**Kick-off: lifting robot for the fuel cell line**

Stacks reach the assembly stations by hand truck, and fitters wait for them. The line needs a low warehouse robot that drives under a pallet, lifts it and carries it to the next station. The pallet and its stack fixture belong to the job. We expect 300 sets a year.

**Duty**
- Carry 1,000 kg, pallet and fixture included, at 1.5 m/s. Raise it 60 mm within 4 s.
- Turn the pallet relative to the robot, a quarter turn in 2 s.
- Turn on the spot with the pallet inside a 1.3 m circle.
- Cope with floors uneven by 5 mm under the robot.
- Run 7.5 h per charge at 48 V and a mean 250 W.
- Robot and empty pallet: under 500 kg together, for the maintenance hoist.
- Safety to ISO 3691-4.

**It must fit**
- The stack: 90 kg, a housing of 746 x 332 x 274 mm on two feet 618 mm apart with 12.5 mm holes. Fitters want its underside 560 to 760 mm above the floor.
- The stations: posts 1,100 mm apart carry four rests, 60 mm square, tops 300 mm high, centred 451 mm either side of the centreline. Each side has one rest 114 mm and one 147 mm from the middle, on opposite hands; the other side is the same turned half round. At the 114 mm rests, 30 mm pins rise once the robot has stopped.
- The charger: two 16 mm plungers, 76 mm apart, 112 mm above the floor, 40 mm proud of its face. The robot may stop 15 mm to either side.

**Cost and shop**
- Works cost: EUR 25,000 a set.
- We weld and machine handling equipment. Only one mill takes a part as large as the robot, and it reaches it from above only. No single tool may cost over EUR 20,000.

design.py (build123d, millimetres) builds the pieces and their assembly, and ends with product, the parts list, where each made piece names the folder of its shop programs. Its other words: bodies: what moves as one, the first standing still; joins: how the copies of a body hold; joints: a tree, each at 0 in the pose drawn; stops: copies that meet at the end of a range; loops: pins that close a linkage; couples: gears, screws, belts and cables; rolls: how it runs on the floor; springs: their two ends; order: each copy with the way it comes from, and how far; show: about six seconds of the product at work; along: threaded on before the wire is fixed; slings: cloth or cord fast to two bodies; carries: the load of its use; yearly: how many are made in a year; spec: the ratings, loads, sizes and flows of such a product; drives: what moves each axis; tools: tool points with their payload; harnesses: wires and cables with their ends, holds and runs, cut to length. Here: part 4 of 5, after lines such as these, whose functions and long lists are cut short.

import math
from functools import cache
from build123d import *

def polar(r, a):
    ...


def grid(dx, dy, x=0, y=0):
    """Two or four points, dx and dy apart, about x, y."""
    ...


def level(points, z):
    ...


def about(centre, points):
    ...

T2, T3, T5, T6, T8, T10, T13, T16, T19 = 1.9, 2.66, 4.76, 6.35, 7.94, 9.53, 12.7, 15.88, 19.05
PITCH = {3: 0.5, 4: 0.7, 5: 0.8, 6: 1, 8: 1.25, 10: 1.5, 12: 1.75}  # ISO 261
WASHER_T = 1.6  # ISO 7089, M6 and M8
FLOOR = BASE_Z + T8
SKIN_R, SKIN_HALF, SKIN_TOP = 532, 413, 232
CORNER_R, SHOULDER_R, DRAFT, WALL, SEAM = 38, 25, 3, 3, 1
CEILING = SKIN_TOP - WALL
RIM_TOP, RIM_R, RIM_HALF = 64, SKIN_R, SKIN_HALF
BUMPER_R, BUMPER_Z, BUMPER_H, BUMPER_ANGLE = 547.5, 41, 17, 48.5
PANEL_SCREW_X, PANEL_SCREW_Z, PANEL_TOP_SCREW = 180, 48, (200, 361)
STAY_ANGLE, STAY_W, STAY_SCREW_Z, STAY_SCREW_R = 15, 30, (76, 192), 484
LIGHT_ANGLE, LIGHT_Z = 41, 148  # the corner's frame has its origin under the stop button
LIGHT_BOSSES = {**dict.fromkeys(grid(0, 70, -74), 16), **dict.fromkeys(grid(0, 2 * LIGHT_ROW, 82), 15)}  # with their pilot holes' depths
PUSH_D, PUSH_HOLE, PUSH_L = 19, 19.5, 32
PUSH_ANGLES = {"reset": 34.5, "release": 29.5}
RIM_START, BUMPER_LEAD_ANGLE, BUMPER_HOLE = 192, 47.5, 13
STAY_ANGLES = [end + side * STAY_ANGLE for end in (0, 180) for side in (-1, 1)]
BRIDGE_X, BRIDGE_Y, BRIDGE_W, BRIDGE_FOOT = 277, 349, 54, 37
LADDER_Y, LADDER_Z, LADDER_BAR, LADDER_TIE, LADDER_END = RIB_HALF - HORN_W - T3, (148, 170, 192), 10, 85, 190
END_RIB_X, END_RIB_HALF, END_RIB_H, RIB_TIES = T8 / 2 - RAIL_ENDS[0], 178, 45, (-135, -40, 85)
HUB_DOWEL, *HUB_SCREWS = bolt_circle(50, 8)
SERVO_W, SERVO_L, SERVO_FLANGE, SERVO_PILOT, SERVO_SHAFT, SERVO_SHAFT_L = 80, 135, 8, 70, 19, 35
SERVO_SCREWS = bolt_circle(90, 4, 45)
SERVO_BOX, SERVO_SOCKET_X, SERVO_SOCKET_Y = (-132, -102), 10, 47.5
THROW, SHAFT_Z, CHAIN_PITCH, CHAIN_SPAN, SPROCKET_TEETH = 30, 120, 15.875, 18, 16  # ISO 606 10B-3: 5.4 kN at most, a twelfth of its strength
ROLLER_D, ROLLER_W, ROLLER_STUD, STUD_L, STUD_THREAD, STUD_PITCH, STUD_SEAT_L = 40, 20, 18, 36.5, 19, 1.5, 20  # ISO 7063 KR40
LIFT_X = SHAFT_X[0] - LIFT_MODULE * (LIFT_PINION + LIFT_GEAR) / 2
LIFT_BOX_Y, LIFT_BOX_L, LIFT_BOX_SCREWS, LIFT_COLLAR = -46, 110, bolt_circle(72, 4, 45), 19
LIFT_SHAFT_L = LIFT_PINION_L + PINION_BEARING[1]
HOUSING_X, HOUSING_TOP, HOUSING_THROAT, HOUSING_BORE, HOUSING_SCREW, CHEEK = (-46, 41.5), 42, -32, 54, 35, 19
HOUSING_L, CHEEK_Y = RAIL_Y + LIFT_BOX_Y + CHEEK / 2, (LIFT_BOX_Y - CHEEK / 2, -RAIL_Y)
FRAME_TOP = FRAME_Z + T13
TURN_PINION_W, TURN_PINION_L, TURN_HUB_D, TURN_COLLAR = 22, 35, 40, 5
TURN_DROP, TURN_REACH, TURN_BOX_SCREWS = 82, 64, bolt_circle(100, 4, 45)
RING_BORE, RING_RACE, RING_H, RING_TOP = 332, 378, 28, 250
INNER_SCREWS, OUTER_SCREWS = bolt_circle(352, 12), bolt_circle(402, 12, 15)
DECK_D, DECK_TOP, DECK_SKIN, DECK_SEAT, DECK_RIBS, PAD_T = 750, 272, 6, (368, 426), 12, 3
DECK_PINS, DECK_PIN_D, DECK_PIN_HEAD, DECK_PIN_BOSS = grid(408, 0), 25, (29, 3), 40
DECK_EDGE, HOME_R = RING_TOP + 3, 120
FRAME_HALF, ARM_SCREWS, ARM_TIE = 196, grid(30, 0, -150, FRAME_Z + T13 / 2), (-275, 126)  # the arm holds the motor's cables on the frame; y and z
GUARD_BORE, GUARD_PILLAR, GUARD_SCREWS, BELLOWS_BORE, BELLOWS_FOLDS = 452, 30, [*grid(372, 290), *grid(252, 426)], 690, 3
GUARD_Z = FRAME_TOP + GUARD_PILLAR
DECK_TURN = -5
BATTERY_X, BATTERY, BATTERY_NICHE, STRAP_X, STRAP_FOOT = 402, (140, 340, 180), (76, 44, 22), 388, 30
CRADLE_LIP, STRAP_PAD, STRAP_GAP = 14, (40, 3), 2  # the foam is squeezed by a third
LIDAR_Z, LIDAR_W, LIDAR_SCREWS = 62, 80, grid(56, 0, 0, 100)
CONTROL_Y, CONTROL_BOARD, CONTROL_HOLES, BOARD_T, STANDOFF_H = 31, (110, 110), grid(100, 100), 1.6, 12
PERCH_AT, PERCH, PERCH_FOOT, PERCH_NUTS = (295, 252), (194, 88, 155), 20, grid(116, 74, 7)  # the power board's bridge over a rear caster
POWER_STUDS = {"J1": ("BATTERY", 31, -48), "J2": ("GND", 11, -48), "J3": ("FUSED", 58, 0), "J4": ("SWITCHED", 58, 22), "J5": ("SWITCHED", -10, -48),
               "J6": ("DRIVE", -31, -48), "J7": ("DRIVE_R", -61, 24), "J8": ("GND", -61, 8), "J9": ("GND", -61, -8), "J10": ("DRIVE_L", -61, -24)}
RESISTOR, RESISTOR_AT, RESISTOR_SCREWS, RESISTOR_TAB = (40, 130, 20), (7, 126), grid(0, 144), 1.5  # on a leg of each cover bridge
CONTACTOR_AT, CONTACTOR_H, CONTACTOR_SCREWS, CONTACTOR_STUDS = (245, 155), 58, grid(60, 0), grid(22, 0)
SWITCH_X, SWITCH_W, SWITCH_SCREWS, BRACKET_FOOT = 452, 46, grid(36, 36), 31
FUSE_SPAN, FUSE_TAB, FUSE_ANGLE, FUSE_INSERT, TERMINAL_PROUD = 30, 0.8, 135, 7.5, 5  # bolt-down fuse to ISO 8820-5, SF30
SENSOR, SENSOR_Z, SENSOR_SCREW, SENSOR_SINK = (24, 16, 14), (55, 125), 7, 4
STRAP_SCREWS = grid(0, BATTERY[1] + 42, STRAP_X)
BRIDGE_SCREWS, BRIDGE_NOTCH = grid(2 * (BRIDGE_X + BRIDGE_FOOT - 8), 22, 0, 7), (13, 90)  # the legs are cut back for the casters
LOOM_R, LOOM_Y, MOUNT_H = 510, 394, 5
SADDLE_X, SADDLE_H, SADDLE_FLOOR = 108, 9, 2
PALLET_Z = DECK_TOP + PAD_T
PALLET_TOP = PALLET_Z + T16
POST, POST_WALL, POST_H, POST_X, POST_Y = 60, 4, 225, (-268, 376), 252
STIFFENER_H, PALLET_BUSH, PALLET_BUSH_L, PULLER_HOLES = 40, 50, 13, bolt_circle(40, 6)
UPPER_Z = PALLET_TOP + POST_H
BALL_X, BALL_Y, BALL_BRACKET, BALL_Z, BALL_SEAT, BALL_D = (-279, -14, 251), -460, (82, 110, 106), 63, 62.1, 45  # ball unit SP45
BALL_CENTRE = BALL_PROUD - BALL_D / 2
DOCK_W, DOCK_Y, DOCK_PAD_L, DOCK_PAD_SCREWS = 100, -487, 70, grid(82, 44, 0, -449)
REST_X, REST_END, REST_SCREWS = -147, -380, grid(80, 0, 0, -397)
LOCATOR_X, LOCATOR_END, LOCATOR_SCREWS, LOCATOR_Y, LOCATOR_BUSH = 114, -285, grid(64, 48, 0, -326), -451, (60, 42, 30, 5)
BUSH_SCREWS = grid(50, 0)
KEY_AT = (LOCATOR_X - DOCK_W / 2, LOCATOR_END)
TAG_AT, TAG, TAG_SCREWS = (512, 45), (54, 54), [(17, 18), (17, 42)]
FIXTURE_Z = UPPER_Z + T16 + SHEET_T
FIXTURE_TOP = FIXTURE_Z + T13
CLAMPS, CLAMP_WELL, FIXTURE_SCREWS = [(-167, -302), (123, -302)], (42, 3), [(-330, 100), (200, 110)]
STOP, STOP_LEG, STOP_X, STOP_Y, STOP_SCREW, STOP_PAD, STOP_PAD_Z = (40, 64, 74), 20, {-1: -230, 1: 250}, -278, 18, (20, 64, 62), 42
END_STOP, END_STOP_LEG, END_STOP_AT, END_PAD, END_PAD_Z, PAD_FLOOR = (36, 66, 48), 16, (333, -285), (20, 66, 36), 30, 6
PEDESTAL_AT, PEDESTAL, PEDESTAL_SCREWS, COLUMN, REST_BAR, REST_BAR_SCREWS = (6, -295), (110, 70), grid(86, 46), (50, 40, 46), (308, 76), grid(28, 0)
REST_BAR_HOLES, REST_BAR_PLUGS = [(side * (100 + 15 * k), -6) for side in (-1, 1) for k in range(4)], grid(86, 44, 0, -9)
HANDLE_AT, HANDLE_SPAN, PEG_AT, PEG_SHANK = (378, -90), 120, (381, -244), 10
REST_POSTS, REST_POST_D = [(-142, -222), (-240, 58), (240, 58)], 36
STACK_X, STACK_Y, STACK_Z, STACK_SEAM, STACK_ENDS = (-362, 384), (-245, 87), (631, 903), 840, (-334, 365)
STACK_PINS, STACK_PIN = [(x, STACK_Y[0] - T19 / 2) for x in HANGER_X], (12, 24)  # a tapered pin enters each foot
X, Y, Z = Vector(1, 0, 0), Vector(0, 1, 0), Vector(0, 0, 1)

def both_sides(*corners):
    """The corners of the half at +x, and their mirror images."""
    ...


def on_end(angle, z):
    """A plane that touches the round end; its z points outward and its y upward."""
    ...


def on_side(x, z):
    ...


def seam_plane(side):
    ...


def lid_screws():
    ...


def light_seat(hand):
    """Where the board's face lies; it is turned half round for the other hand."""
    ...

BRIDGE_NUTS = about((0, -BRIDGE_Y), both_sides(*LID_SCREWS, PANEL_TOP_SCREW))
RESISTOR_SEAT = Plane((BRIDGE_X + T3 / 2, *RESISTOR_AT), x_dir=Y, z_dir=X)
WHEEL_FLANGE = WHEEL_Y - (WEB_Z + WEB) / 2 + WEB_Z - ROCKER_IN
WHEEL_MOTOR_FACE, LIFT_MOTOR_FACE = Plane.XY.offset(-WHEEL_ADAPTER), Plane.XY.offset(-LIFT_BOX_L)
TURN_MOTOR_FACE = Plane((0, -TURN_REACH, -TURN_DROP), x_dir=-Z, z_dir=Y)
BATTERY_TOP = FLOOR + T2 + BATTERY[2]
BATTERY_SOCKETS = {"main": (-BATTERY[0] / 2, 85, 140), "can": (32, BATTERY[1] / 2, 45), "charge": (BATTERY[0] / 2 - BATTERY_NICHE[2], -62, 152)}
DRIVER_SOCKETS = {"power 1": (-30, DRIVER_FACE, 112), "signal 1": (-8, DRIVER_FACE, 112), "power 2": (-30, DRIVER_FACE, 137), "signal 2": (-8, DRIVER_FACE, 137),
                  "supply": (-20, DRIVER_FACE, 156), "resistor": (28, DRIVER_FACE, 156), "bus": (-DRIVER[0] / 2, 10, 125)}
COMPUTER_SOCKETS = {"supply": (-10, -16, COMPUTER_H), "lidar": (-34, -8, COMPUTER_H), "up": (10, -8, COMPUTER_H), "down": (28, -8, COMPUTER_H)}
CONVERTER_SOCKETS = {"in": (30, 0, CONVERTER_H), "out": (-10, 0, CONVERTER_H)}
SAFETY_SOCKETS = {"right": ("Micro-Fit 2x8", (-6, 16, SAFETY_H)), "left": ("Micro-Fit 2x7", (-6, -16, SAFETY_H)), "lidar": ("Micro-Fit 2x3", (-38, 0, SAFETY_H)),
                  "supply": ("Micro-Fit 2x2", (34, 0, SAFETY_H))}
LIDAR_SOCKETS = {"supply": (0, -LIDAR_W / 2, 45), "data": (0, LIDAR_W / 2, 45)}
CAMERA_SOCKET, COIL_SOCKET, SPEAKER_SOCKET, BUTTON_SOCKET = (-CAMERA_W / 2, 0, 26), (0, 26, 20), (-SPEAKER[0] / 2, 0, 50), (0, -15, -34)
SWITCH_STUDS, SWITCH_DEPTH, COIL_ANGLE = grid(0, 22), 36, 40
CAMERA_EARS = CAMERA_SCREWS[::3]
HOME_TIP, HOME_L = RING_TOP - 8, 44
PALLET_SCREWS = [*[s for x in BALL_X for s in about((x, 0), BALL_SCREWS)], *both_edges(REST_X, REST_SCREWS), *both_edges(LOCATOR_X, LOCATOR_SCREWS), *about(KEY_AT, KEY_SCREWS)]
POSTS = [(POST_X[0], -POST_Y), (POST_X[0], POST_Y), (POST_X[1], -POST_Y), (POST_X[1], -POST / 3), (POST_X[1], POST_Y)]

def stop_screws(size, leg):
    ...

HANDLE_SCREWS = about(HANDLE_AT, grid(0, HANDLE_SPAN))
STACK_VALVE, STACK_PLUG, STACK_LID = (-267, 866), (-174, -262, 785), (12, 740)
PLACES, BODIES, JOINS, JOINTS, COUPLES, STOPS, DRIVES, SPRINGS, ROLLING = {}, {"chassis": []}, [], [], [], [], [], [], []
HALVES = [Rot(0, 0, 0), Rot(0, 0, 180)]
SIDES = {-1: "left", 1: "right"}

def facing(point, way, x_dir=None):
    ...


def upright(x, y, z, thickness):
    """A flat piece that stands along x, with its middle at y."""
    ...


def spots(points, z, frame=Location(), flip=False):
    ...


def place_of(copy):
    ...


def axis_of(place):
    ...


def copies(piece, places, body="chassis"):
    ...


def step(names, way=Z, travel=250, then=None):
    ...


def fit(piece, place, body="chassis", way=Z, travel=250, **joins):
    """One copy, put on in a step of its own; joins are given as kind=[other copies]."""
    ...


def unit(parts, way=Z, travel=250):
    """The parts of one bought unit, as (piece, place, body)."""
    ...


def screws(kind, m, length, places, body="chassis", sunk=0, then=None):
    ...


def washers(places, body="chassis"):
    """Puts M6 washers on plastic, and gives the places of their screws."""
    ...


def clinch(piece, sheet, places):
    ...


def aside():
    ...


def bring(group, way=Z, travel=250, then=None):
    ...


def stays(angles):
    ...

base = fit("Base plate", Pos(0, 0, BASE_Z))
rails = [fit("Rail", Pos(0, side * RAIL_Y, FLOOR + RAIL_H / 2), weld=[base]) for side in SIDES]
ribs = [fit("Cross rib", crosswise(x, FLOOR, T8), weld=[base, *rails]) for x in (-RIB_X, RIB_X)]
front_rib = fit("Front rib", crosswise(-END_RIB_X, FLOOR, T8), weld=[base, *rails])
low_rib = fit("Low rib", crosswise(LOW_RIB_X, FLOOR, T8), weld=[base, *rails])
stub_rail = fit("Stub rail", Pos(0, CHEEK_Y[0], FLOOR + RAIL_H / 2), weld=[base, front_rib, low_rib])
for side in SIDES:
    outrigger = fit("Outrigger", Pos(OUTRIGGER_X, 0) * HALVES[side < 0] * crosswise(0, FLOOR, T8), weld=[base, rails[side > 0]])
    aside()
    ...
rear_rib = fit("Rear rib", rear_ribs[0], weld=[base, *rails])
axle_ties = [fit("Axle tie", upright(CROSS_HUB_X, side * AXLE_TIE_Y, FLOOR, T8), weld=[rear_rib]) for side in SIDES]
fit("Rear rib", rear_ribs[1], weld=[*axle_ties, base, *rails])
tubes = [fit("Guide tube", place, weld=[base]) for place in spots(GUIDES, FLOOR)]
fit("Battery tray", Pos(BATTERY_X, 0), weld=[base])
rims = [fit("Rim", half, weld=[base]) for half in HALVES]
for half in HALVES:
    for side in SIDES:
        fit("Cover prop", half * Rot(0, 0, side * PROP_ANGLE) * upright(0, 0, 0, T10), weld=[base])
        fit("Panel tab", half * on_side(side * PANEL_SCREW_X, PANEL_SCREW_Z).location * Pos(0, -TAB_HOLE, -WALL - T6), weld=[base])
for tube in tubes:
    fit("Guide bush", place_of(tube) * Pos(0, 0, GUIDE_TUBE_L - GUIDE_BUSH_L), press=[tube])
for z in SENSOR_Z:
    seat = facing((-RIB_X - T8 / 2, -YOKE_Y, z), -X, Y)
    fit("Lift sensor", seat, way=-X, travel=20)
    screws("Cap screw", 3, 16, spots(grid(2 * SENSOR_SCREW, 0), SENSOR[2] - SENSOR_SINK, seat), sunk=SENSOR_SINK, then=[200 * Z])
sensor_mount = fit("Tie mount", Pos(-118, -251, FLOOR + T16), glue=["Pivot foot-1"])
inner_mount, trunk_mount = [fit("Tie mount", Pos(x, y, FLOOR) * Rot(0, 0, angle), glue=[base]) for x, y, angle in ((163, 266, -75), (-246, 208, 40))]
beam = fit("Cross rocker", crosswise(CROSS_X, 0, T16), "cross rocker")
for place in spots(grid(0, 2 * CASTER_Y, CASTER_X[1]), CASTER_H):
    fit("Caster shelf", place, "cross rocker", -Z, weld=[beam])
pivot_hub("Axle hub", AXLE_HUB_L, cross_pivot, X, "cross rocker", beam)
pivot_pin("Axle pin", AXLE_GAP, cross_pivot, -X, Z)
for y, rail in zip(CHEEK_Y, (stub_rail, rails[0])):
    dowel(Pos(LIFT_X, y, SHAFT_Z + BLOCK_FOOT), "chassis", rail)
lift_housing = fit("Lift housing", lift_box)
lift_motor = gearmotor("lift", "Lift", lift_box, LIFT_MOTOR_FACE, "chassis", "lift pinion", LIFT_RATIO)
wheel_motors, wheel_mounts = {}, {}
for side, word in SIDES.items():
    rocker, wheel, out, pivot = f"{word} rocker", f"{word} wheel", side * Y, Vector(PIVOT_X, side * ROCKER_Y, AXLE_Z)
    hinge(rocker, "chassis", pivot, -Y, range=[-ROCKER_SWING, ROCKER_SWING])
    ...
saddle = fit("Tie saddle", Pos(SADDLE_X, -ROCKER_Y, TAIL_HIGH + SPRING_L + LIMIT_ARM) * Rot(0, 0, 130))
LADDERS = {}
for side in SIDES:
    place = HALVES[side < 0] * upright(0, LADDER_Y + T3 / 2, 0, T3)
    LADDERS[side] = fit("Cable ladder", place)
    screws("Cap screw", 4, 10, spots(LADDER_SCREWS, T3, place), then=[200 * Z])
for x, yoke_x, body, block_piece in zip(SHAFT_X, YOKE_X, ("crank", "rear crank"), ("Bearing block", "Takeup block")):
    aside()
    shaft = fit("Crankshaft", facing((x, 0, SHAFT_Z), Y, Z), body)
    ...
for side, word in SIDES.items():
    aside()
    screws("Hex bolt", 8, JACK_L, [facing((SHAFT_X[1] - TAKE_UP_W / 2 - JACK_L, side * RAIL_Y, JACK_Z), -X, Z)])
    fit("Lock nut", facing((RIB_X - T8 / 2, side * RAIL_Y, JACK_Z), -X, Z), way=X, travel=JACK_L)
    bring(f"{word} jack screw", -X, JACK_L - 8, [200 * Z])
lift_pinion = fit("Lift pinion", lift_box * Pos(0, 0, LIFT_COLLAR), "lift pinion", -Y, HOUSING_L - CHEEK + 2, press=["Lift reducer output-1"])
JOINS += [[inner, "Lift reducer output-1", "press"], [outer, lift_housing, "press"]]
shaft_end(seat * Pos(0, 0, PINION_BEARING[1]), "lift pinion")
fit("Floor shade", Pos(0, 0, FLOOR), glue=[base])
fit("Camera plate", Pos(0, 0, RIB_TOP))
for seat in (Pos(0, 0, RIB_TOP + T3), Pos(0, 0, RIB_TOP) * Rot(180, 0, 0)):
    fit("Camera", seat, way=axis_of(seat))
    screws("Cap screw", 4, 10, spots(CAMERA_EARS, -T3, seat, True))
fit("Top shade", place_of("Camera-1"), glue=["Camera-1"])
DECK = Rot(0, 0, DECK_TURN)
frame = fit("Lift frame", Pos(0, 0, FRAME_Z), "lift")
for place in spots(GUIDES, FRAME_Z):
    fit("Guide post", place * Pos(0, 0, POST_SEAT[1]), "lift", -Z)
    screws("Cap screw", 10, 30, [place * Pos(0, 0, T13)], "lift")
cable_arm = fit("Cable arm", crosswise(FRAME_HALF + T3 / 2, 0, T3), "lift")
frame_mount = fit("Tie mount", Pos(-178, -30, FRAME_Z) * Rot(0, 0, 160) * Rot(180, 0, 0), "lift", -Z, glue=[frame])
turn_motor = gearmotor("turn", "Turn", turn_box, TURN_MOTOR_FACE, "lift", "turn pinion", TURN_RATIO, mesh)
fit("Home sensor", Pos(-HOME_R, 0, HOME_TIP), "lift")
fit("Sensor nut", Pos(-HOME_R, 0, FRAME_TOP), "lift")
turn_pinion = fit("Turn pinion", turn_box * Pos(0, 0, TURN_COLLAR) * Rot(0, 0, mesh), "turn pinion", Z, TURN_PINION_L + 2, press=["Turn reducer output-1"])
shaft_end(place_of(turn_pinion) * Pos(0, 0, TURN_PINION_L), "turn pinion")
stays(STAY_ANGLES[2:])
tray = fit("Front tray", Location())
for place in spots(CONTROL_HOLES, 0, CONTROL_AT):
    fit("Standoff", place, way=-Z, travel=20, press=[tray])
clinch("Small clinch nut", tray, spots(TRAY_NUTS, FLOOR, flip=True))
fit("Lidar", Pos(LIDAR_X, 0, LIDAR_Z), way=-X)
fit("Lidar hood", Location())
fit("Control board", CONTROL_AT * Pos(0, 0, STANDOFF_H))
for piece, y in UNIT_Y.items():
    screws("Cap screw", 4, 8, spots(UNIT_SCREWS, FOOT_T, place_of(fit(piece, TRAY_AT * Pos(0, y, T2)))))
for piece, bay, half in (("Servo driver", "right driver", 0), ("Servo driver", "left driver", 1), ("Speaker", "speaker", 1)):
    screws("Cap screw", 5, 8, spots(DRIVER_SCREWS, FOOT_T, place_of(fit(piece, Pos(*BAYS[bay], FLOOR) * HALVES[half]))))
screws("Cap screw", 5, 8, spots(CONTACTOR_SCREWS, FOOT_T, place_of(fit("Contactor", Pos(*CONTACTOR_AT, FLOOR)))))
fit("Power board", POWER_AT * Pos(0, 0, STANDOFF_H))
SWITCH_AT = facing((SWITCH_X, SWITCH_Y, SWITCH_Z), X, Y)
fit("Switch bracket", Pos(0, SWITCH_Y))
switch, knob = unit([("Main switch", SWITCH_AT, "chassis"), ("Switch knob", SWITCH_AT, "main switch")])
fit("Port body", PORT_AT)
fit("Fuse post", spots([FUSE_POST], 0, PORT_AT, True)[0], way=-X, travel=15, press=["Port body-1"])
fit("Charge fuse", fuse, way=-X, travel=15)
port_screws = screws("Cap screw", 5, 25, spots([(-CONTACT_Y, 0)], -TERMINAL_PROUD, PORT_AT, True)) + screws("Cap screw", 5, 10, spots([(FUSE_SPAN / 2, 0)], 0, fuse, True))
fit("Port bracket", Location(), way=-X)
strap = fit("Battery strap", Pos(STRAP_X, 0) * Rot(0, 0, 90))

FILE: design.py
for place in spots(grid(BATTERY[1] - STRAP_PAD[0] - 10, 0), BATTERY_TOP + STRAP_GAP - STRAP_PAD[1], place_of(strap)):
    fit("Strap pad", place, way=-Z, glue=[strap])
bring("strap")
screws("Cap screw", 5, 8, spots(STRAP_SCREWS, FLOOR + T3))

# Bridges and stays carry the covers on clinch nuts; the leg beside each driver takes the heat of its braking resistor
RESISTORS = {}
for side, word in SIDES.items():
    place = HALVES[side < 0] * Pos(0, BRIDGE_Y)
    aside()
    bridge, seat = fit("Cover bridge", place), place * RESISTOR_SEAT.location
    clinch("Clinch nut", bridge, spots(BRIDGE_NUTS, CEILING - T3, place, True))
    clinch("Small clinch nut", bridge, spots(RESISTOR_SCREWS, -T3, seat, True))
    RESISTORS[side] = fit("Braking resistor", seat, way=axis_of(seat), travel=30)
    screws("Cap screw", 4, 8, spots(RESISTOR_SCREWS, RESISTOR_TAB, seat))
    bring(f"{word} bridge")
    screws("Cap screw", 5, 8, spots(BRIDGE_SCREWS, FLOOR + T3, place))
stays(STAY_ANGLES[:2])

# Tie mounts for the signal looms, from the front round each side; their x runs along the loom
MOUNTS = {}
for side in SIDES:
    places = [Rot(0, 0, side * angle) * Pos(LOOM_R, 0, FLOOR) * Rot(0, 0, -side * 90) for angle in (158, 142.5)]
    places += [Pos(x, side * LOOM_Y, FLOOR) for x in (-295, -152, -20, 110, 252)]
    MOUNTS[side] = [fit("Tie mount", place, travel=10, glue=[base]) for place in places]
rear_mount = fit("Tie mount", Rot(0, 0, 31) * Pos(LOOM_R, 0, FLOOR) * Rot(0, 0, -90), travel=10, glue=[base])
leg_mount = fit("Tie mount", facing((PERCH_AT[0] - (PERCH[0] + T3) / 2, 220, 125), -X, Z), way=-X, travel=10, glue=["Board bridge-1"])
camera_mount = fit("Tie mount", Pos(LIFT_X, LIFT_BOX_Y + LIFT_BOX_L - 13, SHAFT_Z + SERVO_W / 2) * Rot(0, 0, -35), travel=10, glue=["Lift reducer-1"])
home_mount = fit("Tie mount", Pos(LIFT_X - 12, CHEEK_Y[0], SHAFT_Z + HOUSING_TOP) * Rot(0, 0, 60), travel=10, glue=[lift_housing])

# End covers with their lights and stop buttons
LIGHTS, BUTTONS = {}, {}
for half, rim, word, out in zip(HALVES, rims, ("Rear", "Front"), (X, -X)):
    carrier, _ = unit([("Bumper carrier", half, "chassis"), ("Bumper", half, "chassis")], out, 30)
    JOINS.append([carrier, rim, "glue"])
    aside()
    cover = fit(f"{word} cover", half)
    for hand, piece in ((1, "Left light guide"), (-1, "Right light guide")):
        corner = half * on_end(hand * LIGHT_ANGLE, LIGHT_Z).location
        fit(piece, corner, way=-axis_of(corner), travel=40, glue=[cover])
        seat = corner * light_seat(hand) * Pos(0, 0, -BOARD_T)
        LIGHTS[word, hand * round(out.X)] = fit("Light board", seat, way=-axis_of(corner), travel=30)
        step(copies("Tapping screw", spots(LIGHT_BOSSES, 0, seat, True)), -axis_of(corner), 15)
    corner = half * on_end(LIGHT_ANGLE, LIGHT_Z).location
    fit("Stop button", corner, way=axis_of(corner), travel=30)
    BUTTONS[word] = fit("Stop contacts", corner, way=-axis_of(corner), travel=30)
    for name, angle in PUSH_ANGLES.items() if word == "Front" else ():
        seat = half * on_end(angle, LIGHT_Z).location
        BUTTONS[name] = fit("Push button", seat, way=axis_of(seat), travel=PUSH_L + 5)
        fit("Button nut", seat * Pos(0, 0, -WALL - 0.18) * Rot(180, 0, 0), way=-axis_of(seat), travel=PUSH_L)
    bring(word.lower() + " end", out, 120)
    for side in SIDES:
        screws("Button screw", 5, 10, [half * on_end(side * STAY_ANGLE, z).location for z in STAY_SCREW_Z])

# Side panels and top covers
for half, side in zip(HALVES, (1, -1)):
    fit("Side panel", half, way=seam_plane(side).z_dir, travel=80)
    screws("Button screw", 6, 12, washers([half * on_side(x, PANEL_SCREW_Z).location for x in (-PANEL_SCREW_X, PANEL_SCREW_X)]))
    screws("Button screw", 5, 10, spots(both_sides(PANEL_TOP_SCREW), SKIN_TOP, half))
for half in HALVES:
    fit("Top cover", half * Pos(0, 0, CEILING))
    screws("Button screw", 5, 10, spots(lid_screws(), SKIN_TOP, half))

# A ring close under the deck's skirt and a bellows keep hands out at every height
step(copies("Guard pillar", spots(GUARD_SCREWS, FRAME_TOP), "lift"))
bellows = fit("Bellows", Pos(0, 0, SKIN_TOP), "lift")
guard = fit("Guard ring", Pos(0, 0, GUARD_Z), "lift")
JOINS += [[bellows, other, "glue"] for other in (guard, "Top cover-1", "Top cover-2")]  # self-adhesive hook-and-loop tape
screws("Button screw", 4, 10, spots(GUARD_SCREWS, GUARD_Z + T3), "lift")


def on_deck(piece, place, way=Z, travel=120, **joins):
    return fit(piece, DECK * place, "turntable", way.rotate(Axis.Z, DECK_TURN), travel, **joins)


def deck_screws(kind, m, length, places):
    return screws(kind, m, length, [DECK * place for place in places], "turntable")


aside()
deck = on_deck("Deck", Location())
for place in spots(DECK_PINS, DECK_TOP):
    on_deck("Deck pin", place, -Z, press=[deck])
pad = on_deck("Deck pad", Pos(0, 0, DECK_TOP), glue=[deck])
on_deck("Deck sleeve", Pos(0, 0, DECK_EDGE), -Z, glue=[deck])
deck_screws("Cap screw", 6, 10, spots([(-HOME_R, 0)], RING_TOP, flip=True))  # the home sensor's target
bring("deck")
deck_screws("Countersunk screw", 8, 35, spots(OUTER_SCREWS, DECK_TOP))

# The pallet is MIG welded, then fitted out
aside()
pallet = on_deck("Pallet plate", Pos(0, 0, PALLET_Z))
posts = [on_deck("Post", place, weld=[pallet]) for place in spots(POSTS, PALLET_TOP)]
on_deck("Stiffener", facing((POST_X[0], POST_Y - POST / 2, PALLET_TOP + STIFFENER_H / 2), -Y, X), travel=250, weld=[pallet, *posts[:2]])
for post, (x, y), angles in zip(posts, POSTS, ((0, 180), (0, 180), (0, 180, 270), (0, 180), (0, 90, 180))):
    for angle in angles:
        on_deck("Gusset", Pos(x, y) * Rot(0, 0, angle) * upright(POST / 2, 0, PALLET_TOP, T10), travel=250, weld=[pallet, post])
tag = upright(*TAG_AT, PALLET_TOP, T10)
on_deck("Tag holder", tag, weld=[pallet])
upper = on_deck("Upper deck", Pos(0, 0, UPPER_Z), weld=posts)
for place in spots(DECK_PINS, PALLET_Z):
    on_deck("Pallet bush", place, glue=[pallet])  # set to a gauge with retaining compound
on_deck("Insulating sheet", Pos(0, 0, UPPER_Z + T16), glue=[upper])
on_deck("Tag plate", tag * Pos(0, 0, T10), -Y, 10)
deck_screws("Cap screw", 5, 8, spots(TAG_SCREWS, T10 + T2, tag))
for k, x in enumerate(BALL_X):
    aside()
    foot = on_deck("Ball foot", Pos(x, 0, PALLET_TOP))
    stand = upright(x, BALL_Y + T19 / 2, PALLET_TOP, T19)
    face = on_deck("Ball upright", stand, -Y, weld=[foot])
    seat = DECK * stand * Pos(0, BALL_Z, T19)
    housing, _ = unit([("Ball housing", seat, "turntable"), ("Ball", seat * Pos(0, 0, BALL_CENTRE), "turntable")], axis_of(seat), 40)  # the ball rolls in its housing
    JOINS.append([housing, face, "glue"])  # retaining compound
    bring(f"ball bracket {k + 1}", Z, 60)
for k, half in enumerate(HALVES):
    for x, word in ((REST_X, "Rest"), (LOCATOR_X, "Locating")):
        place = half * Pos(x, 0, PALLET_TOP)
        aside()
        dock = on_deck(f"{word} block", place)
        if word == "Locating":
            on_deck("Locating bush", place * Pos(0, LOCATOR_Y, T19 - LOCATOR_BUSH[3]), press=[dock])
            deck_screws("Button screw", 4, 10, spots(about((0, LOCATOR_Y), BUSH_SCREWS), T19, place))
        on_deck(f"{word} pad", place * Pos(0, 0, -T19), -Z)
        deck_screws("Cap screw", 6, 30, spots(DOCK_PAD_SCREWS, T19, place))
        bring(f"{word.lower()} block {k + 1}", Z, 60)
on_deck("Key block", Pos(*KEY_AT, PALLET_TOP))
for side in SIDES:
    edge, out = [(x, y) for x, y in PALLET_SCREWS if y * side > 0], (side * 250 * Y + 100 * Z).rotate(Axis.Z, DECK_TURN)
    step(copies("Washer", spots(edge, PALLET_TOP + T19, DECK), "turntable"), Z, 100, [out])
    screws("Cap screw", 8, 35, spots(edge, PALLET_TOP + T19 + WASHER_T, DECK), "turntable", then=[90 * Z, out - 50 * Z])

aside()
fixture = on_deck("Fixture plate", Pos(0, 0, FIXTURE_Z))
on_deck("Peg", Pos(*PEG_AT, FIXTURE_TOP), press=[fixture])
rest_posts = [on_deck("Rest post", place) for place in spots(REST_POSTS, FIXTURE_TOP, flip=True)]
on_deck("Handle", Pos(*HANDLE_AT, FIXTURE_TOP))
deck_screws("Countersunk screw", 8, 30, spots([*REST_POSTS, *HANDLE_SCREWS], FIXTURE_Z, flip=True))
seats = []
for word, place in zip(SIDES.values(), spots(STACK_PINS, FIXTURE_TOP + T19)):
    seats.append(on_deck(f"{word.title()} seat", Pos(0, 0, FIXTURE_TOP)))
    on_deck("Stack pin", place, press=seats[-1:])
stops = [("Side stop", Pos(STOP_X[side], STOP_Y, FIXTURE_TOP + T19) * HALVES[side < 0], STOP, STOP_LEG, STOP_PAD_Z, 50) for side in SIDES]
for k, (piece, place, size, leg, pad_z, length) in enumerate([*stops, ("End stop", Pos(*END_STOP_AT, FIXTURE_TOP) * Rot(0, 0, 90), END_STOP, END_STOP_LEG, END_PAD_Z, 25)]):
    seat = place * facing((0, 0, pad_z), X, Y)
    aside()
    on_deck(piece, place)
    on_deck(piece + " pad", seat, axis_of(seat))
    screws("Cap screw", 6, 20, washers(spots(grid(2 * STOP_SCREW, 0), PAD_FLOOR, DECK * seat), "turntable"), "turntable")
    bring(f"stop {k + 1}")
    deck_screws("Cap screw", 6, length, spots(stop_screws(size, leg), leg, place))
pedestal = Pos(*PEDESTAL_AT, FIXTURE_TOP)
crown = pedestal * Pos(0, 0, T16 + COLUMN[2])
aside()
foot = on_deck("Pedestal base", pedestal)
column = on_deck("Pedestal column", pedestal * Pos(0, 0, T16), weld=[foot])
for half in HALVES:
    on_deck("Pedestal wing", crown * half * upright(COLUMN[0] / 2, 0, 0, T10), weld=[column])
bring("pedestal")
deck_screws("Cap screw", 8, 25, spots(PEDESTAL_SCREWS, T16, pedestal))
on_deck("Rest bar", crown)
deck_screws("Countersunk screw", 8, 25, spots(REST_BAR_SCREWS, T16, crown))
deck_screws("Button screw", 6, 12, spots(REST_BAR_PLUGS, T16, crown))
bring("fixture")
for place in spots(CLAMPS, FIXTURE_TOP - CLAMP_WELL[1]):
    on_deck("Fixture clamp", place, travel=32)
deck_screws("Cap screw", 10, 30, spots(FIXTURE_SCREWS, FIXTURE_TOP))
bring("pallet")
JOINS.append([pallet, pad, "rests"])

# The stack is lowered between the pads onto the pins
cargo = [("Stack", Location()), ("Stack cap", Pos(STACK_VALVE[0], STACK_Y[0] - 14, STACK_VALVE[1] - 34)), ("Stack plug", facing(STACK_PLUG, -X, Z)),
         *[("Stack terminal", Pos(333, y, STACK_Z[1] - 4)) for y in (-210, -142)]]
stack, *_ = unit([(piece, DECK * place, "turntable") for piece, place in cargo])
JOINS += [[stack, support, "rests"] for support in (*rest_posts, *seats)]


# ---------------------------------------------------------------- wiring
# Rails     48 V, 43 A     battery > Battery lead > 50 A fuse > Switch loop > Contactor loop, all 16 mm2; 70 A for a second at most
#           48 V, 20 A     behind that, a 30 A fuse and 6 mm2 for each driver (Driver lead, Supply trunk)
#           48 V, 3 A      behind the main switch > 5 A fuse > converter (Supply trunk), and 47 ohms that precharge the drivers
#           54 V, 27 A     port contacts > 40 A fuse > Charge lead, 10 mm2 > the battery's switched input; 4.15 V a cell
#           55 V, 37 A     each driver's chopper > Resistor lead > 1.5 ohms: 4 kW together, against the 1.4 kW and 2.3 kJ of a rated stop from 1.96 m/s.
#                          The choppers hold the bus under the pack's trip of 55.6 V, and brake the robot with the pack cut off too
#           24 V, 4.4 A    converter of 8.3 A > control board > a 2 A fuse each for the computer and for either driver's logic and brakes,
#                          1 A for safety controller, lidar and contactor coil, and 1 A for lights, sounder, precharge relay and sensors
#           3.3 V, 0.5 A   on the control board; 5 V, 0.6 A for each camera over USB
# Motors    each wheel: channel 1 of its side's driver; lift: right driver, channel 2; turntable: left driver, channel 2.
#           A motor cable has three phases and the frame (19 A, 57 A peak), and a screened cable for encoder and brake.
# Stops     The safety controller reads the lidar's two outputs (Lidar lead), each stop button on two pulsed channels and each bumper by its
#           8k2 end resistor (both looms). On HALT the drivers brake with the motors, at 35 N m a wheel at most; at rest, after 3 s,
#           or as soon as the robot fails to slow, both torque-off inputs and the
#           contactor drop and the brakes close. The contactor's mirror contact must show it open before a new start.
#           The lidar's field grows with the speed. The robot travels forward only, and turns on the spot under its load to go back.
#           It backs just onto the charger, at a safe speed of 0.03 m/s: 3 mm to switch, 1.2 in 40 ms and 0.4 to brake the bare robot's 219 kg with 250 N
#           take 4.6 of the bumper's 8 mm. A pallet's corners would lead the bumper, so it sets its pallet down first,
#           and a safe torque limit holds the push to 250 N.
#           A button or bumper stop lasts until the reset button is pressed. While the release button is held, the wheel brakes are open
#           with the torque off, and the robot can be pushed.
# Sensors   lift low, lift high (each on at its end only) and turntable home: control board inputs. Lidar and cameras: computer.
#           Battery, drivers, safety controller and computer: CAN.
HARNESSES = []
FREE_LENGTHS = {
    "Left wheel cable": [50, 87, 140, 60, 160],
    "Right wheel cable": [50, 87, 140, 60, 160],
    "Left resistor lead": [150],
    "Right resistor lead": [150],
    "Lift motor cable": [205, 90, 90, 140, 185, 160],
    "Turn motor cable": [68, 250, 135, 90, 140, 75, 165],
    "Battery lead": [140, 125],
    "Switch loop in": [71],
    "Switch loop out": [95],
    "Contactor loop out": [140],
    "Contactor loop in": [140],
    "Driver lead": [66, 81],
    "Supply trunk": [88, 88, 125, 240, 165, 130, 355, 57, 60, 155, 105],
    "Charge lead": [86, 120],
    "Converter lead": [140],
    "Computer lead": [145],
    "Safety lead": [170],
    "Lidar lead": [100],
    "Lidar data cable": [145],
    "Camera cables": [105, 130, 155, 150, 135],
    "Home sensor lead": [95, 150, 215],
    "Lift sensor leads": [250, 155, 90, 125],
    "Right loom": [195, 143, 145, 150, 136, 135, 150, 175, 310, 220, 180, 190, 115, 65, 150, 120, 120, 255, 245, 85],
    "Left loom": [245, 145, 145, 150, 140, 135, 150, 175, 205, 155, 180, 105, 105, 245, 205],
}
LOW, SAFE = "+24V_1A", "+24V_SAFE"
GND, PLUS_LOW = ("GND", "black"), (LOW, "red")
CAN = [("CAN_H", "yellow"), ("CAN_L", "green")]
DRIVER_STOPS = [("STO_A", "white"), ("STO_B", "grey"), ("HALT", "brown"), ("BRAKES_OFF", "pink")]
LIDAR_CORES = [(SAFE, "brown"), ("GND", "blue"), ("OSSD_A", "red"), ("OSSD_B", "yellow"), ("FIELD_A", "white"), ("FIELD_B", "grey")]
FEEDBACK = [("ENC_5V", "red", 0.15), ("ENC_0V", "black", 0.15), ("DATA_P", "blue", 0.02), ("DATA_N", "violet", 0.02), ("BRAKE_P", "brown", 0.5), ("BRAKE_N", "white", 0.5)]
PHASES = [("U", "red", 19), ("V", "yellow", 19), ("W", "blue", 19), ("FRAME", "green-yellow", 0)]
CONTROL_PINS = {}  # the nets of each socket on the control board, from pin 1


def world(place, point):
    return (place * Pos(*point)).position


def end_on(copy, by, at, out, **more):
    """An end given in its unit's coordinates."""
    place = place_of(copy)
    way = lambda v: list(world(place, v) - place.position)
    return {"on": copy, "by": by, "at": list(world(place, at)), "out": way(out), "row": way(Y if abs(out.X) else X), **more}


def lug(copy, at, out, axis):
    return {"on": copy, "by": "ring M5", "at": list(at), "out": list(out), "row": list(axis)}


def control(ref):
    return {"board": "Control board-1", "ref": ref}


def control_pin(ref, net):
    CONTROL_PINS.setdefault(ref, []).append(net)
    return str(len(CONTROL_PINS[ref]))


def power(ref):
    return {"board": "Power board-1", "ref": ref}


def stud(ref, out):
    return {**power(ref), "by": "ring M5", "out": list(out), "row": list(Z)}

def safety(socket):
    return end_on("Safety controller-1", *SAFETY_SOCKETS[socket], Z)


def tie(copy, at, along):
    return {"tie": copy, "at": list(at), "along": list(along)}


def on_ladder(side, x, bar, d):
    return tie(LADDERS[side], (x, side * (LADDER_Y - d / 2), LADDER_Z[bar]), X)


def on_front_rib(y, d):
    return tie(front_rib, (-END_RIB_X, y, FLOOR + END_RIB_H + d / 2), Y)


def on_mount(copy, d, height=MOUNT_H):
    return tie(copy, world(place_of(copy), (0, 0, height + d / 2)), place_of(copy).x_axis.direction)


def harness(name, after, ends, holds, runs, wires=(), cables=(), covers=()):
    """The free lengths come from the table, in the order of the runs; the covers go over the first runs."""
    lengths, laid = iter(FREE_LENGTHS.get(name, ())), []
    for run in runs:
        laid.append([])
        for stop in run:
            laid[-1] += [stop] if stop is run[-1] else [stop, next(lengths, 0)] if isinstance(stop, str) else [list(stop)]
    for k, cover in enumerate(covers):
        laid[k] = {"via": laid[k], "cover": cover}
    HARNESSES.append({"name": name, "after": after, "ends": ends, "holds": holds, "runs": laid, "wires": list(wires), "cables": list(cables)})


def heavy(ref, to, mm2, amps):
    net = POWER_STUDS[ref][0]
    return [net, ref + ".1", to, f"{mm2} mm2 silicone " + ("black" if net == "GND" else "red"), amps]


def control_wires(ref, to, nets, amps, size="AWG24"):
    return [[net, "board." + control_pin(ref, net), f"{to}.{k + 1}", f"{size} {colour}", amps] for k, (net, colour) in enumerate(nets)]


def control_cable(ref, to, kind, d, nets, amps):
    return {"kind": kind, "d": d, "from": "board", "to": to, "cores": [[net, control_pin(ref, net), str(k + 1), colour, amps] for k, (net, colour) in enumerate(nets)]}


def bus_cable(ref, to, rail, amps):
    return control_cable(ref, to, "4x0.25 twisted pair cable", 4.4, [(rail, "red"), GND, *CAN], amps)


def motor_cable(name, stator, outlet, side, channel, ties, loop=()):
    """outlet: 0 at the back of the motor's terminal box, 1 at its front. On a motor that moves, the first tie moves with it, and the loop follows."""
    ends, holds = {}, {f"tie {k + 1}": hold for k, hold in enumerate(ties)}
    for word, plug, x in (("power", "Mega-Fit 2x2", -SERVO_SOCKET_X), ("signal", "Micro-Fit 2x3", SERVO_SOCKET_X)):
        ends["motor " + word] = end_on(stator, plug, (x, SERVO_SOCKET_Y, SERVO_BOX[outlet]), Z if outlet else -Z)
        ends["driver " + word] = end_on(DRIVERS[side], plug, DRIVER_SOCKETS[f"{word} {channel}"], -Y, keyed="by the channel's label")
    first, *others = holds
    harness(name, OPEN, ends, holds, [["motor power", first, *loop, *others, "driver power"], ["motor signal", first], [others[-1], "driver signal"]],
            [[net, f"driver power.{k + 1}", f"motor power.{k + 1}", f"AWG14 silicone {colour}", amps] for k, (net, colour, amps) in enumerate(PHASES)],
            [{"kind": "6x0.14 screened robot cable", "d": 4.6, "from": "driver signal", "to": "motor signal",
              "cores": [[net, str(k + 1), str(k + 1), colour, amps] for k, (net, colour, amps) in enumerate(FEEDBACK)]}], ["braid"])


DRIVERS, OPEN = {1: "Servo driver-1", -1: "Servo driver-2"}, "@strap"
for side, word in SIDES.items():
    motor_cable(f"{word.title()} wheel cable", wheel_motors[side][0], 1, side, 1, [on_mount(wheel_mounts[side], 12), on_ladder(side, side * LADDER_TIE, 0, 12)])
    harness(f"{word.title()} resistor lead", f"@{word} bridge", {"resistor": end_on(RESISTORS[side], "lead", (0, RESISTOR[1] / 2, 14), Y),
                                                                 "driver": end_on(DRIVERS[side], "XT60", DRIVER_SOCKETS["resistor"], -Y)}, {},
            [["resistor", (side * 298, side * 320, 212), (side * 266, side * 294, 203), "driver"]],  # sleeved, and led wide of the bridge's cut edge
            [[net, f"driver.{k}", f"resistor.{k}", "AWG14 silicone white", 2] for k, net in enumerate(("CHOPPER", "BUS"), 1)], covers=["sleeve"])
motor_cable("Lift motor cable", lift_motor[0], 0, 1, 2, [on_ladder(1, x, 1, 12) for x in (-LADDER_TIE, 0, LADDER_TIE)])
motor_cable("Turn motor cable", turn_motor[0], 0, -1, 2,
            [tie(cable_arm, (FRAME_HALF + T3 + 6, *ARM_TIE), Y), on_mount(saddle, 12, SADDLE_H),
             *[tie(LADDERS[-1], (x, -LADDER_Y - T3 / 2, LADDER_Z[2] + LADDER_BAR / 2 + 6), X) for x in (0, -LADDER_TIE)]],
            [(208, -335, 135), (180, -375, 160), (140, -345, 188)])

# Supply
DRIVER_AMPS, AUX_AMPS = 20, 3
MAIN_AMPS = 2 * DRIVER_AMPS + AUX_AMPS
harness("Battery lead", OPEN, {"J1": stud("J1", -Y), "J2": stud("J2", -Y), "battery": end_on("Battery-1", "SB50", BATTERY_SOCKETS["main"], -X)}, {},
        [["battery", "J1"], ["battery", "J2"]], [heavy("J2", "battery.1", 16, MAIN_AMPS), heavy("J1", "battery.2", 16, MAIN_AMPS)])
for word, ref, at in zip(("in", "out"), ("J3", "J4"), level(SWITCH_STUDS[::-1], -SWITCH_DEPTH)):
    harness(f"Switch loop {word}", OPEN, {ref: stud(ref, X), "switch": lug(switch, world(SWITCH_AT, at), Y, -X)}, {}, [[ref, "switch"]], [heavy(ref, "switch.1", 16, MAIN_AMPS)])
for word, ref, at in zip(("out", "in"), ("J6", "J5"), level(CONTACTOR_STUDS, CONTACTOR_H)):
    harness(f"Contactor loop {word}", OPEN, {ref: stud(ref, -Y), "contactor": lug("Contactor-1", world(place_of("Contactor-1"), at), -Y, Z)}, {},
            [[ref, "contactor"]], [heavy(ref, "contactor.1", 16, 2 * DRIVER_AMPS)])
harness("Driver lead", OPEN, {"J7": stud("J7", -X), "J8": stud("J8", -X), "driver": end_on(DRIVERS[1], "XT90", DRIVER_SOCKETS["supply"], -Y)}, {},
        [["driver", "J7"], ["driver", "J8"]], [heavy("J8", "driver.1", 6, DRIVER_AMPS), heavy("J7", "driver.2", 6, DRIVER_AMPS)])
harness("Supply trunk", OPEN, {"J9": stud("J9", -X), "J10": stud("J10", -X), "fuse": power("J11"), "driver": end_on(DRIVERS[-1], "XT90", DRIVER_SOCKETS["supply"], -Y),
                               "converter": end_on("Converter-1", "Micro-Fit 2x1", CONVERTER_SOCKETS["in"], Z)},
        {"rear": on_ladder(1, LADDER_END - 20, 2, 12), "middle": on_ladder(1, LADDER_TIE, 2, 12), "centre": on_ladder(1, 0, 2, 12), "front": on_ladder(1, -LADDER_TIE - 35, 2, 12),
         "floor": on_mount(trunk_mount, 12), "right": on_front_rib(RIB_TIES[2], 12), "left": on_front_rib(RIB_TIES[1], 12)},
        [["rear", "middle", "centre", "front", (-180, 243, 170), (-205, 238, 95), "floor", "right", "left", (-290, -150, 130), (-215, -250, 185), "driver"],
         ["J9", "rear"], ["J10", "rear"], ["fuse", (262, 252, 210), "rear"], ["left", "converter"]],
        [heavy("J9", "driver.1", 6, DRIVER_AMPS), heavy("J10", "driver.2", 6, DRIVER_AMPS),
         ["AUX", "fuse.1", "converter.1", "AWG20 orange", AUX_AMPS], ["GND", "fuse.2", "converter.2", "AWG20 black", AUX_AMPS]], covers=["braid"])
harness("Charge lead", port_screws[-1], {"battery": end_on("Battery-1", "SB50", BATTERY_SOCKETS["charge"], X, after=OPEN, keyed="by its red housing"),
                                         **{pole: lug(screw, place_of(screw).position, Z, -X) for pole, screw in zip(("minus", "plus"), port_screws)}},
        {}, [["battery", "minus"], ["battery", "plus"]], [["GND", "battery.1", "minus.1", "10 mm2 silicone black", 27], ["CHARGE", "battery.2", "plus.1", "10 mm2 silicone red", 27]])

# Front tray and sensors
harness("Converter lead", OPEN, {"board": {**control("J1"), "keyed": "by its label"}, "converter": end_on("Converter-1", "Micro-Fit 2x2", CONVERTER_SOCKETS["out"], Z, keyed="by its label")}, {},
        [["board", "converter"]], control_wires("J1", "converter", [("+24V", "red")] * 2 + [GND] * 2, 2.2, "AWG20"))
harness("Computer lead", OPEN, {"board": control("J4"), "computer": end_on("Computer-1", "Micro-Fit 2x2", COMPUTER_SOCKETS["supply"], Z)}, {},
        [["board", "computer"]], cables=[bus_cable("J4", "computer", "+24V_PC", 0.9)])
harness("Safety lead", OPEN, {"board": {**control("J5"), "keyed": "by its yellow housing"}, "safety": {**safety("supply"), "keyed": "by its yellow housing"}}, {},
        [["board", "safety"]], cables=[bus_cable("J5", "safety", SAFE, 0.55)])
harness("Lidar lead", OPEN, {"safety": safety("lidar"), "lidar": end_on("Lidar-1", "Micro-Fit 2x3", LIDAR_SOCKETS["supply"], -Y, keyed="by its label")}, {}, [["safety", "lidar"]],
        cables=[{"kind": "6x0.14 cable", "d": 4.2, "from": "safety", "to": "lidar", "cores": [[net, str(k), str(k), colour, 0.2] for k, (net, colour) in enumerate(LIDAR_CORES, 1)]}])
harness("Lidar data cable", OPEN, {"lidar": end_on("Lidar-1", "RJ45", LIDAR_SOCKETS["data"], Y), "computer": end_on("Computer-1", "RJ45", COMPUTER_SOCKETS["lidar"], Z)}, {},
        [["lidar", "computer"]], cables=[{"kind": "Cat6 slim patch cable", "d": 3.6, "from": "lidar", "to": "computer", "amps": 0.05}])
harness("Camera cables", OPEN, {**{word: end_on(f"Camera-{k + 1}", "USB-C", CAMERA_SOCKET, -X) for k, word in enumerate(("up", "down"))},
                                **{word + " port": end_on("Computer-1", "USB-C", COMPUTER_SOCKETS[word], Z, keyed="either port serves") for word in ("up", "down")}},
        {"tie": on_mount(camera_mount, 6), "fork": {"at": [-130, 20, 175], "along": [1, 0, 0]}}, [["up", "fork", "tie", "up port"], ["down", (-85, 8, 110), (-98, 14, 158), "fork"], ["tie", "down port"]],
        cables=[{"kind": "USB cable", "d": 3.5, "from": word + " port", "to": word, "amps": 0.6} for word in ("up", "down")])
sensor_cable = lambda ref, to, net: control_cable(ref, to, "3x0.14 robot cable", 3, [(LOW, "brown"), ("GND", "blue"), (net, "black")], 0.02)
harness("Home sensor lead", OPEN, {"board": control("J6"), "sensor": end_on("Home sensor-1", "lead", (0, 0, -HOME_L), -Z)}, {"frame": on_mount(frame_mount, 3), "housing": on_mount(home_mount, 3)},
        [["sensor", (-135, -28, 178), "frame", (-215, 5, 195), (-245, -10, 182), "housing", (-295, -78, 175), (-318, -45, 130), "board"]], cables=[sensor_cable("J6", "sensor", "HOME")])
harness("Lift sensor leads", OPEN, {"board": control("J7"), **{word: end_on(f"Lift sensor-{k + 1}", "lead", (-SENSOR[0] / 2, 0, 8), -X) for k, word in enumerate(("low", "high"))}},
        {"floor": on_mount(sensor_mount, 5), "rib": on_front_rib(RIB_TIES[0], 5)}, [["floor", (-170, -241, 62), (-214, -222, 80), (-255, -185, 72), (-295, -168, 74), "rib"], ["rib", "board"], ["low", "floor"], ["high", "floor"]],
        cables=[sensor_cable("J7", word, "LIFT_" + word.upper()) for word in ("low", "high")], covers=["braid"])


# The looms run round the chassis, from the control board and the safety controller to the corners
def side_loom(side, ref):
    """Lights, stop button, bumper and driver, and what else lies on that side."""
    word, near, d = SIDES[side], "Rear" if side > 0 else "Front", 12 if side > 0 else 10
    ends = {"board": control(ref), "safety": {**safety(word), "keyed": "by its label"}, "driver": end_on(DRIVERS[side], "Micro-Fit 2x4", DRIVER_SOCKETS["bus"], -X),
            "button": end_on(BUTTONS[near], "Micro-Fit 2x2", BUTTON_SOCKET, -Y),
            "bumper": end_on(f"Bumper-{1 + (side < 0)}", "JST XH 2", (*polar(RIM_R, BUMPER_LEAD_ANGLE), BUMPER_Z), -Vector(*polar(1, BUMPER_LEAD_ANGLE)), row=[*polar(1, BUMPER_LEAD_ANGLE + 90), 0], keyed="by its red housing")}
    holds = {f"m{k + 1}": on_mount(copy, d) for k, copy in enumerate(MOUNTS[side])}
    corner = "m7" if side > 0 else "m2"
    trunk = ["board", "m1", "m2", (-359, side * 348, 42), *list(holds)[2:], (305, side * 388, 50), (313, side * 366, 115), "Rear light"]  # under the prop, and clear of the resistor
    runs = [trunk, ["safety", "m1"], ["m5" if side > 0 else "m4", "driver"], ["m2", "Front light"], [corner, "button"], [corner, "bumper"]]
    cables, wires = [bus_cable(ref, "driver", "+24V_" + word.upper(), 1.2)], []
    for end in ("Front", "Rear"):
        ends[end + " light"] = {"board": LIGHTS[end, side], "ref": "J1"}
        wires += control_wires(ref, end + " light", [PLUS_LOW, (f"{end}_{word}".upper(), "blue")], 0.09)
        wires[-2][0] += ">+24V"
        wires[-1][0] += ">LED_RETURN"
    # To the safety controller: the far end, its first pin, the amps and the nets
    watched = [("button", 1, 0.01, [("PULSE_A", "orange"), (f"STOP_{near.upper()}_A", "orange"), ("PULSE_B", "violet"), (f"STOP_{near.upper()}_B", "violet")]),
               ("bumper", 1, 0.01, [(f"EDGE_{near.upper()}_{k}", "yellow") for k in (1, 2)]), ("driver", 5, 0.01, DRIVER_STOPS)]
    if side > 0:
        ends.update(sounder=end_on("Speaker-1", "JST XH 2", SPEAKER_SOCKET, -X), battery=end_on("Battery-1", "M8 4", BATTERY_SOCKETS["can"], Y), precharge=power("J12"),
                    coil=end_on("Contactor-1", "JST XH 4", *[v.rotate(Axis.Z, COIL_ANGLE) for v in (Vector(COIL_SOCKET), Y)], row=[*polar(1, COIL_ANGLE), 0]))
        holds.update(inner=on_mount(inner_mount, 5), leg=on_mount(leg_mount, 3), rear=on_mount(rear_mount, 4))
        runs += [["m4", "sounder"], ["m6", (132, 360, 48), "inner", (186, 208, 50), "coil"], ["inner", "leg", (205, 212, 200), "precharge"], ["m7", (345, 358, 44), (405, 305, 44), "rear", "battery"]]
        wires += control_wires(ref, "sounder", [PLUS_LOW, ("SOUNDER", "white")], 0.09) + control_wires(ref, "precharge", [("PRECHARGE", "brown"), GND], 0.01)
        cables.append(control_cable(ref, "battery", "3x0.14 twisted pair cable", 3.6, [GND, *CAN], 0.05))
        watched.append(("coil", 1, 0.17, [("COIL", "brown"), GND, ("PULSE_A", "orange"), ("MIRROR", "green")]))
    else:
        for name, pulse in zip(PUSH_ANGLES, "AB"):
            ends[name] = end_on(BUTTONS[name], "JST XH 2", (0, 0, -PUSH_L), -Z, keyed="by its label")
            runs.append(["m1", (-455, -215, 150), world(place_of(BUTTONS[name]), (0, 0, -PUSH_L - 10)) + 22 * Z, name])
            watched.append((name, 1, 0.01, [("PULSE_" + pulse, "orange"), (name.upper(), "green")]))
    pins = [(net, f"{end}.{pin}", colour, amps) for end, first, amps, nets in watched for pin, (net, colour) in enumerate(nets, first)]
    wires += [[net, f"safety.{k}", to, "AWG24 " + colour, amps] for k, (net, to, colour, amps) in enumerate(pins, 1)]
    harness(f"{word.title()} loom", "@front end", ends, holds, runs, wires, cables, ["tape"] * 5)


side_loom(1, "J2")
side_loom(-1, "J3")


# ---------------------------------------------------------------- pieces
def made(material, finish, *names):
    return {name: {"folder": name.lower().replace(" ", "_"), "material": material, "finish": finish} for name in names}


def bought(name, finish, grams, threads=(), **more):
    return {"bought": name, "finish": finish, "grams": grams, **({"threads": list(threads)} if threads else {}), **more}


def threads(points, d, depth, way=-Z, male=False, pitch=None):
    return [{"male": male, "d": d, "pitch": pitch or PITCH[d], "from": list(Vector(p)), "to": list(Vector(p) + way * depth)} for p in points]


def motor_threads(face):
    return threads([face.from_local_coords(s) for s in SERVO_SCREWS], 6, 14, face.z_dir)


STEEL, PLATE, ALLOY, ALUMINIUM = "mild steel S235", "structural steel S355", "alloy steel 42CrMo4", "aluminium 6061-T6"
SERVO = "brushless servo motor 48 V 750 W, 80 frame, 2.39 Nm, 3000 rpm, with 24 V 4 Nm brake and 17-bit encoder"
WHEEL_BOX = "planetary wheel reducer 16:1, size 115, rear pilot 110, sealed, flange output, 7 kN radial"
LIFT_BOX = "planetary reducer 80:1, size 80, 120 Nm, keyed shaft 20 x 55"
TURN_BOX = "right-angle planetary reducer 25:1, size 80, 120 Nm, keyed shaft 20 x 35"
CASTER = "twin-wheel AGV swivel castor 76 x 30, antistatic polyurethane under 10 Mohm, 107 high, 350 kg"  # they drain the robot's charge to the floor
SLEWING = "sealed four-point ball slewing bearing 332 x 438, outer gear module 3, 144 teeth"
CRANK_BEARING = "sealed ball bearing 6206-2RS, 30 x 62 x 16"
OUTER_BEARING = "sealed ball bearing 6304-2RS, 20 x 52 x 15"
FOLLOWER = "sealed needle cam follower KR40, stud M18 x 1.5"
BALL_UNIT = "flanged ball transfer unit SP45"
SAFETY_EDGE = "safety edge switch 17 x 16 with 8k2 end resistor, 24 V, in a self-adhesive aluminium channel"
MAIN_SWITCH = "rotary battery switch 60 V 63 A"
STACK = "fuel cell stack (cargo)"

PIECES = {
    **made(PLATE, "#b9b6aa paint", "Base plate", "Rail", "Cross rib", "Low rib", "Outrigger", "Front rib", "Rear rib", "Stub rail", "Axle tie", "Pivot foot", "Pivot lug"),
    **made(STEEL, "#b9b6aa paint", "Guide tube", "Battery tray", "Rim", "Cover prop", "Panel tab"),
    **made(PLATE, "dark grey paint", "Rocker", "Rocker hub", "Axle hub", "Caster shelf", "Lift frame"),
    **made("structural steel S690", "dark grey paint", "Cross rocker"),
    **made(STEEL, "zinc steel", "Limit block", "Front tray", "Battery strap", "Switch bracket", "Port bracket", "Board bridge", "Camera plate", "Cover bridge", "Cover stay", "Cable ladder", "Cable arm", "Tag plate"),
    **made(ALLOY, "blackened steel", "Pivot pin", "Axle pin", "Crankshaft", "Lift gear", "Lift pinion", "Turn pinion", "Deck pin", "Pallet bush", "Stack pin"),
    **made("steel C45", "blackened steel", "Crank", "Spacer", "Shoulder ring", "Long spacer"),
    **made("wear steel 450 HB", "blackened steel", "Yoke"),
    **made("hardened shaft steel", "steel", "Guide post"),
    **made("stainless steel 303", "stainless steel", "Peg"),
    **made("spring steel", "blackened steel", "Rocker spring"),
    **made("phosphor bronze", "bronze", "Locating bush"),
    **made("cast iron", "black paint", "Wheel core"),
    **made("TPU", "#1c3f66 rubber", "Tyre"),  # polyurethane, 95 Shore A
    **made("rubber NBR", "black rubber", "Deck pad"),
    **made("foam", "black rubber", "Strap pad"),
    **made("aluminium 5052-H32", "black paint", "Guard ring"),
    **made("ABS", "black plastic", "Lidar hood"),
    **made("aluminium A356", "dark grey paint", "Deck"),
    **made(ALUMINIUM, "aluminium", "Lift housing", "Bearing block", "Takeup block", "Fixture plate", "Left seat", "Right seat", "Side stop", "End stop", "Rest bar"),
    **made("PA12", "black plastic", "Floor shade", "Top shade", "Deck sleeve"),
    **made("copper", "nickel", "Port contact"),
    **made("acetal (POM)", "#55585a plastic", "Port body"),
    **made("acetal (POM)", "#2446b4 plastic", "Side stop pad", "End stop pad"),
    **made("acetal (POM)", "black plastic", "Rest post"),
    **made("FR4", "green plastic", "Control board", "Power board", "Light board"),
    **made("ABS", "#121216 plastic", "Front cover", "Rear cover"),
    **made("ABS", "#a9a9a7 paint", "Side panel", "Top cover"),
    **made("PC", "#dcdcee plastic", "Left light guide", "Right light guide"),
    **made(STEEL, "#cfd0c6 paint", "Pallet plate", "Post", "Stiffener", "Gusset", "Tag holder", "Upper deck", "Ball foot", "Ball upright", "Rest block",
           "Rest pad", "Locating block", "Locating pad", "Key block", "Pedestal base", "Pedestal column", "Pedestal wing"),
    **made("phenolic laminate", "#a39a48 plastic", "Insulating sheet"),
    "Servo stator": bought(SERVO, "black paint", 2100),
    "Servo rotor": bought(SERVO, "steel", 800),
    "Wheel reducer": bought(WHEEL_BOX, "steel", 2500, motor_threads(WHEEL_MOTOR_FACE)),
    "Wheel reducer output": bought(WHEEL_BOX, "steel", 1100, threads(level(HUB_SCREWS, WHEEL_FLANGE), 6, 14)),
    "Wheel reducer input": bought(WHEEL_BOX, "steel", 170),
    "Lift reducer": bought(LIFT_BOX, "aluminium", 2500, motor_threads(LIFT_MOTOR_FACE) + threads(level(LIFT_BOX_SCREWS, 0), 6, 14)),
    "Lift reducer output": bought(LIFT_BOX, "steel", 500, threads([(0, 0, LIFT_COLLAR + LIFT_SHAFT_L - 0.5)], 6, 16)),
    "Lift reducer input": bought(LIFT_BOX, "steel", 170),
    "Turn reducer": bought(TURN_BOX, "aluminium", 3820, motor_threads(TURN_MOTOR_FACE) + threads(level(TURN_BOX_SCREWS, 0), 6, 14)),
    "Turn reducer output": bought(TURN_BOX, "steel", 480, threads([(0, 0, TURN_COLLAR + TURN_PINION_L - 0.5)], 6, 16)),
    "Turn reducer input": bought(TURN_BOX, "steel", 170),
    "Caster plate": bought(CASTER, "zinc steel", 680),
    "Caster fork": bought(CASTER, "zinc steel", 600),
    "Caster wheels": bought(CASTER, "#b5482a plastic", 800),
    "Slewing inner": bought(SLEWING, "steel", 5400),
    "Slewing gear": bought(SLEWING, "steel", 7200, threads(level(OUTER_SCREWS, RING_TOP), 8, 18)),
    "Follower stud": bought(FOLLOWER, "steel", 130, threads([(0, 0, STUD_THREAD - STUD_L)], ROLLER_STUD, STUD_THREAD, male=True, pitch=STUD_PITCH)),
    "Follower roller": bought(FOLLOWER, "steel", 115),
    "Bearing inner": bought(CRANK_BEARING, "steel", 70),
    "Bearing outer": bought(CRANK_BEARING, "steel", 130),
    "Pinion bearing inner": bought(OUTER_BEARING, "steel", 45),
    "Pinion bearing outer": bought(OUTER_BEARING, "steel", 100),
    "Dowel": {"bought": "ISO2338 6x14"},
    "Pivot bush": bought("PTFE-lined wrapped flanged bush ISO 3547, 20 x 23 x 21.5, maintenance-free", "bronze", 19),
    "Guide bush": bought("self-lubricating graphite-plugged bronze bush 25 x 33 x 60", "bronze", 160),
    "Hub key": bought("parallel key DIN 6885 A 10 x 8 x 50", "steel", 30),
    "Crank key": bought("parallel key DIN 6885 A 8 x 7 x 28", "steel", 11),
    "Sprocket": bought("triplex sprocket 10B-3, 16 teeth, hardened, bore 35 H7 with keyway", "blackened steel", 1250),
    "Chain": bought("triplex roller chain 10B-3, 52 links, 66.7 kN", "blackened steel", 2300),
    "Battery": bought("lithium-ion battery 48 V 40 Ah, 50 A, 100 A peak, with BMS, protection, thermistor and switched charging input", "#2d4a78 paint", 15000),
    "Servo driver": bought("twin servo driver 48 V, 2 x 20 A, 60 A peak, CANopen, safe torque off, stop, speed and torque, brake outputs, 40 A braking chopper", "black paint", 900),
    "Braking resistor": bought("aluminium-housed braking resistor 1.5 ohm, 5 kJ a pulse, with leads", "aluminium", 220),
    "Computer": bought("fanless industrial computer 24 V 15 W with gyro, CAN and two Wi-Fi aerials", "aluminium", 750),
    "Converter": bought("DC-DC converter 48 V to 24 V 200 W", "aluminium", 380),
    "Safety controller": bought("safety controller PL e, 24 V 4 W, with pulsed and 8k2 inputs, delayed outputs and CANopen Safety", "#d9b820 plastic", 240),
    "Charge fuse": bought("bolt-down MIDI fuse 40 A 58 V", "nickel", 4, material="copper"),
    "Fuse post": bought("flanged knurled press-in bush M5", "brass", 4, threads([(0, 0, TERMINAL_PROUD)], 5, TERMINAL_PROUD + 8), material="brass C360"),
    "Contactor": bought("DC contactor 100 A with mirror contact, coil 24 V 4 W", "black plastic", 220),
    "Main switch": bought(MAIN_SWITCH, "black plastic", 130, threads(level(SWITCH_SCREWS, 0), 4, 8)),
    "Switch knob": bought(MAIN_SWITCH, "red plastic", 20),
    "Speaker": bought("boxed warning sounder 24 V 2 W", "black plastic", 160),
    "Lidar": bought("safety laser scanner PL d, 5 m protective field, 24 V 5 W, two OSSD outputs and Ethernet", "black plastic", 500, threads([(LIDAR_W / 2, y, z - LIDAR_Z) for y, z in LIDAR_SCREWS], 4, 8, -X)),
    "Camera": bought("sealed code camera with a ring light screened from its lens, USB 5 V 3 W", "black paint", 120, threads(level(CAMERA_EARS, 0), 4, 8, Z)),
    "Lift sensor": bought("inductive block sensor 24 V PNP NO, 4 mm range", "#d9a520 plastic", 25),
    "Home sensor": bought("inductive sensor M12 x 1, 24 V PNP", "nickel", 25, threads([(0, 0, 0)], 12, HOME_L, male=True, pitch=1)),
    "Sensor nut": {"bought": "ISO4035 M12x1"},
    "Stop button": bought("emergency stop head 22 mm, low mushroom", "#d21f2c plastic", 25, threads([(0, 0, -WALL)], 22, 13, male=True, pitch=1)),
    "Stop contacts": bought("emergency stop contact block, 2 NC, 24 V 3 A", "#d9b820 plastic", 35, threads([(0, 0, -WALL - 0.22)], 22, 13.7, pitch=1)),
    "Push button": bought("flat push button 19 mm, 1 NO, 24 V", "stainless steel", 18, threads([(0, 0, -1)], PUSH_D, PUSH_L - 1, male=True, pitch=1)),
    "Button nut": bought("panel nut M19 x 1", "nickel", 5, threads([(0, 0, 0)], PUSH_D, 4, Z, pitch=1)),
    "Bumper": bought(SAFETY_EDGE, "black rubber", 210, material="rubber EPDM"),
    "Bumper carrier": bought(SAFETY_EDGE, "aluminium", 50, material=ALUMINIUM),
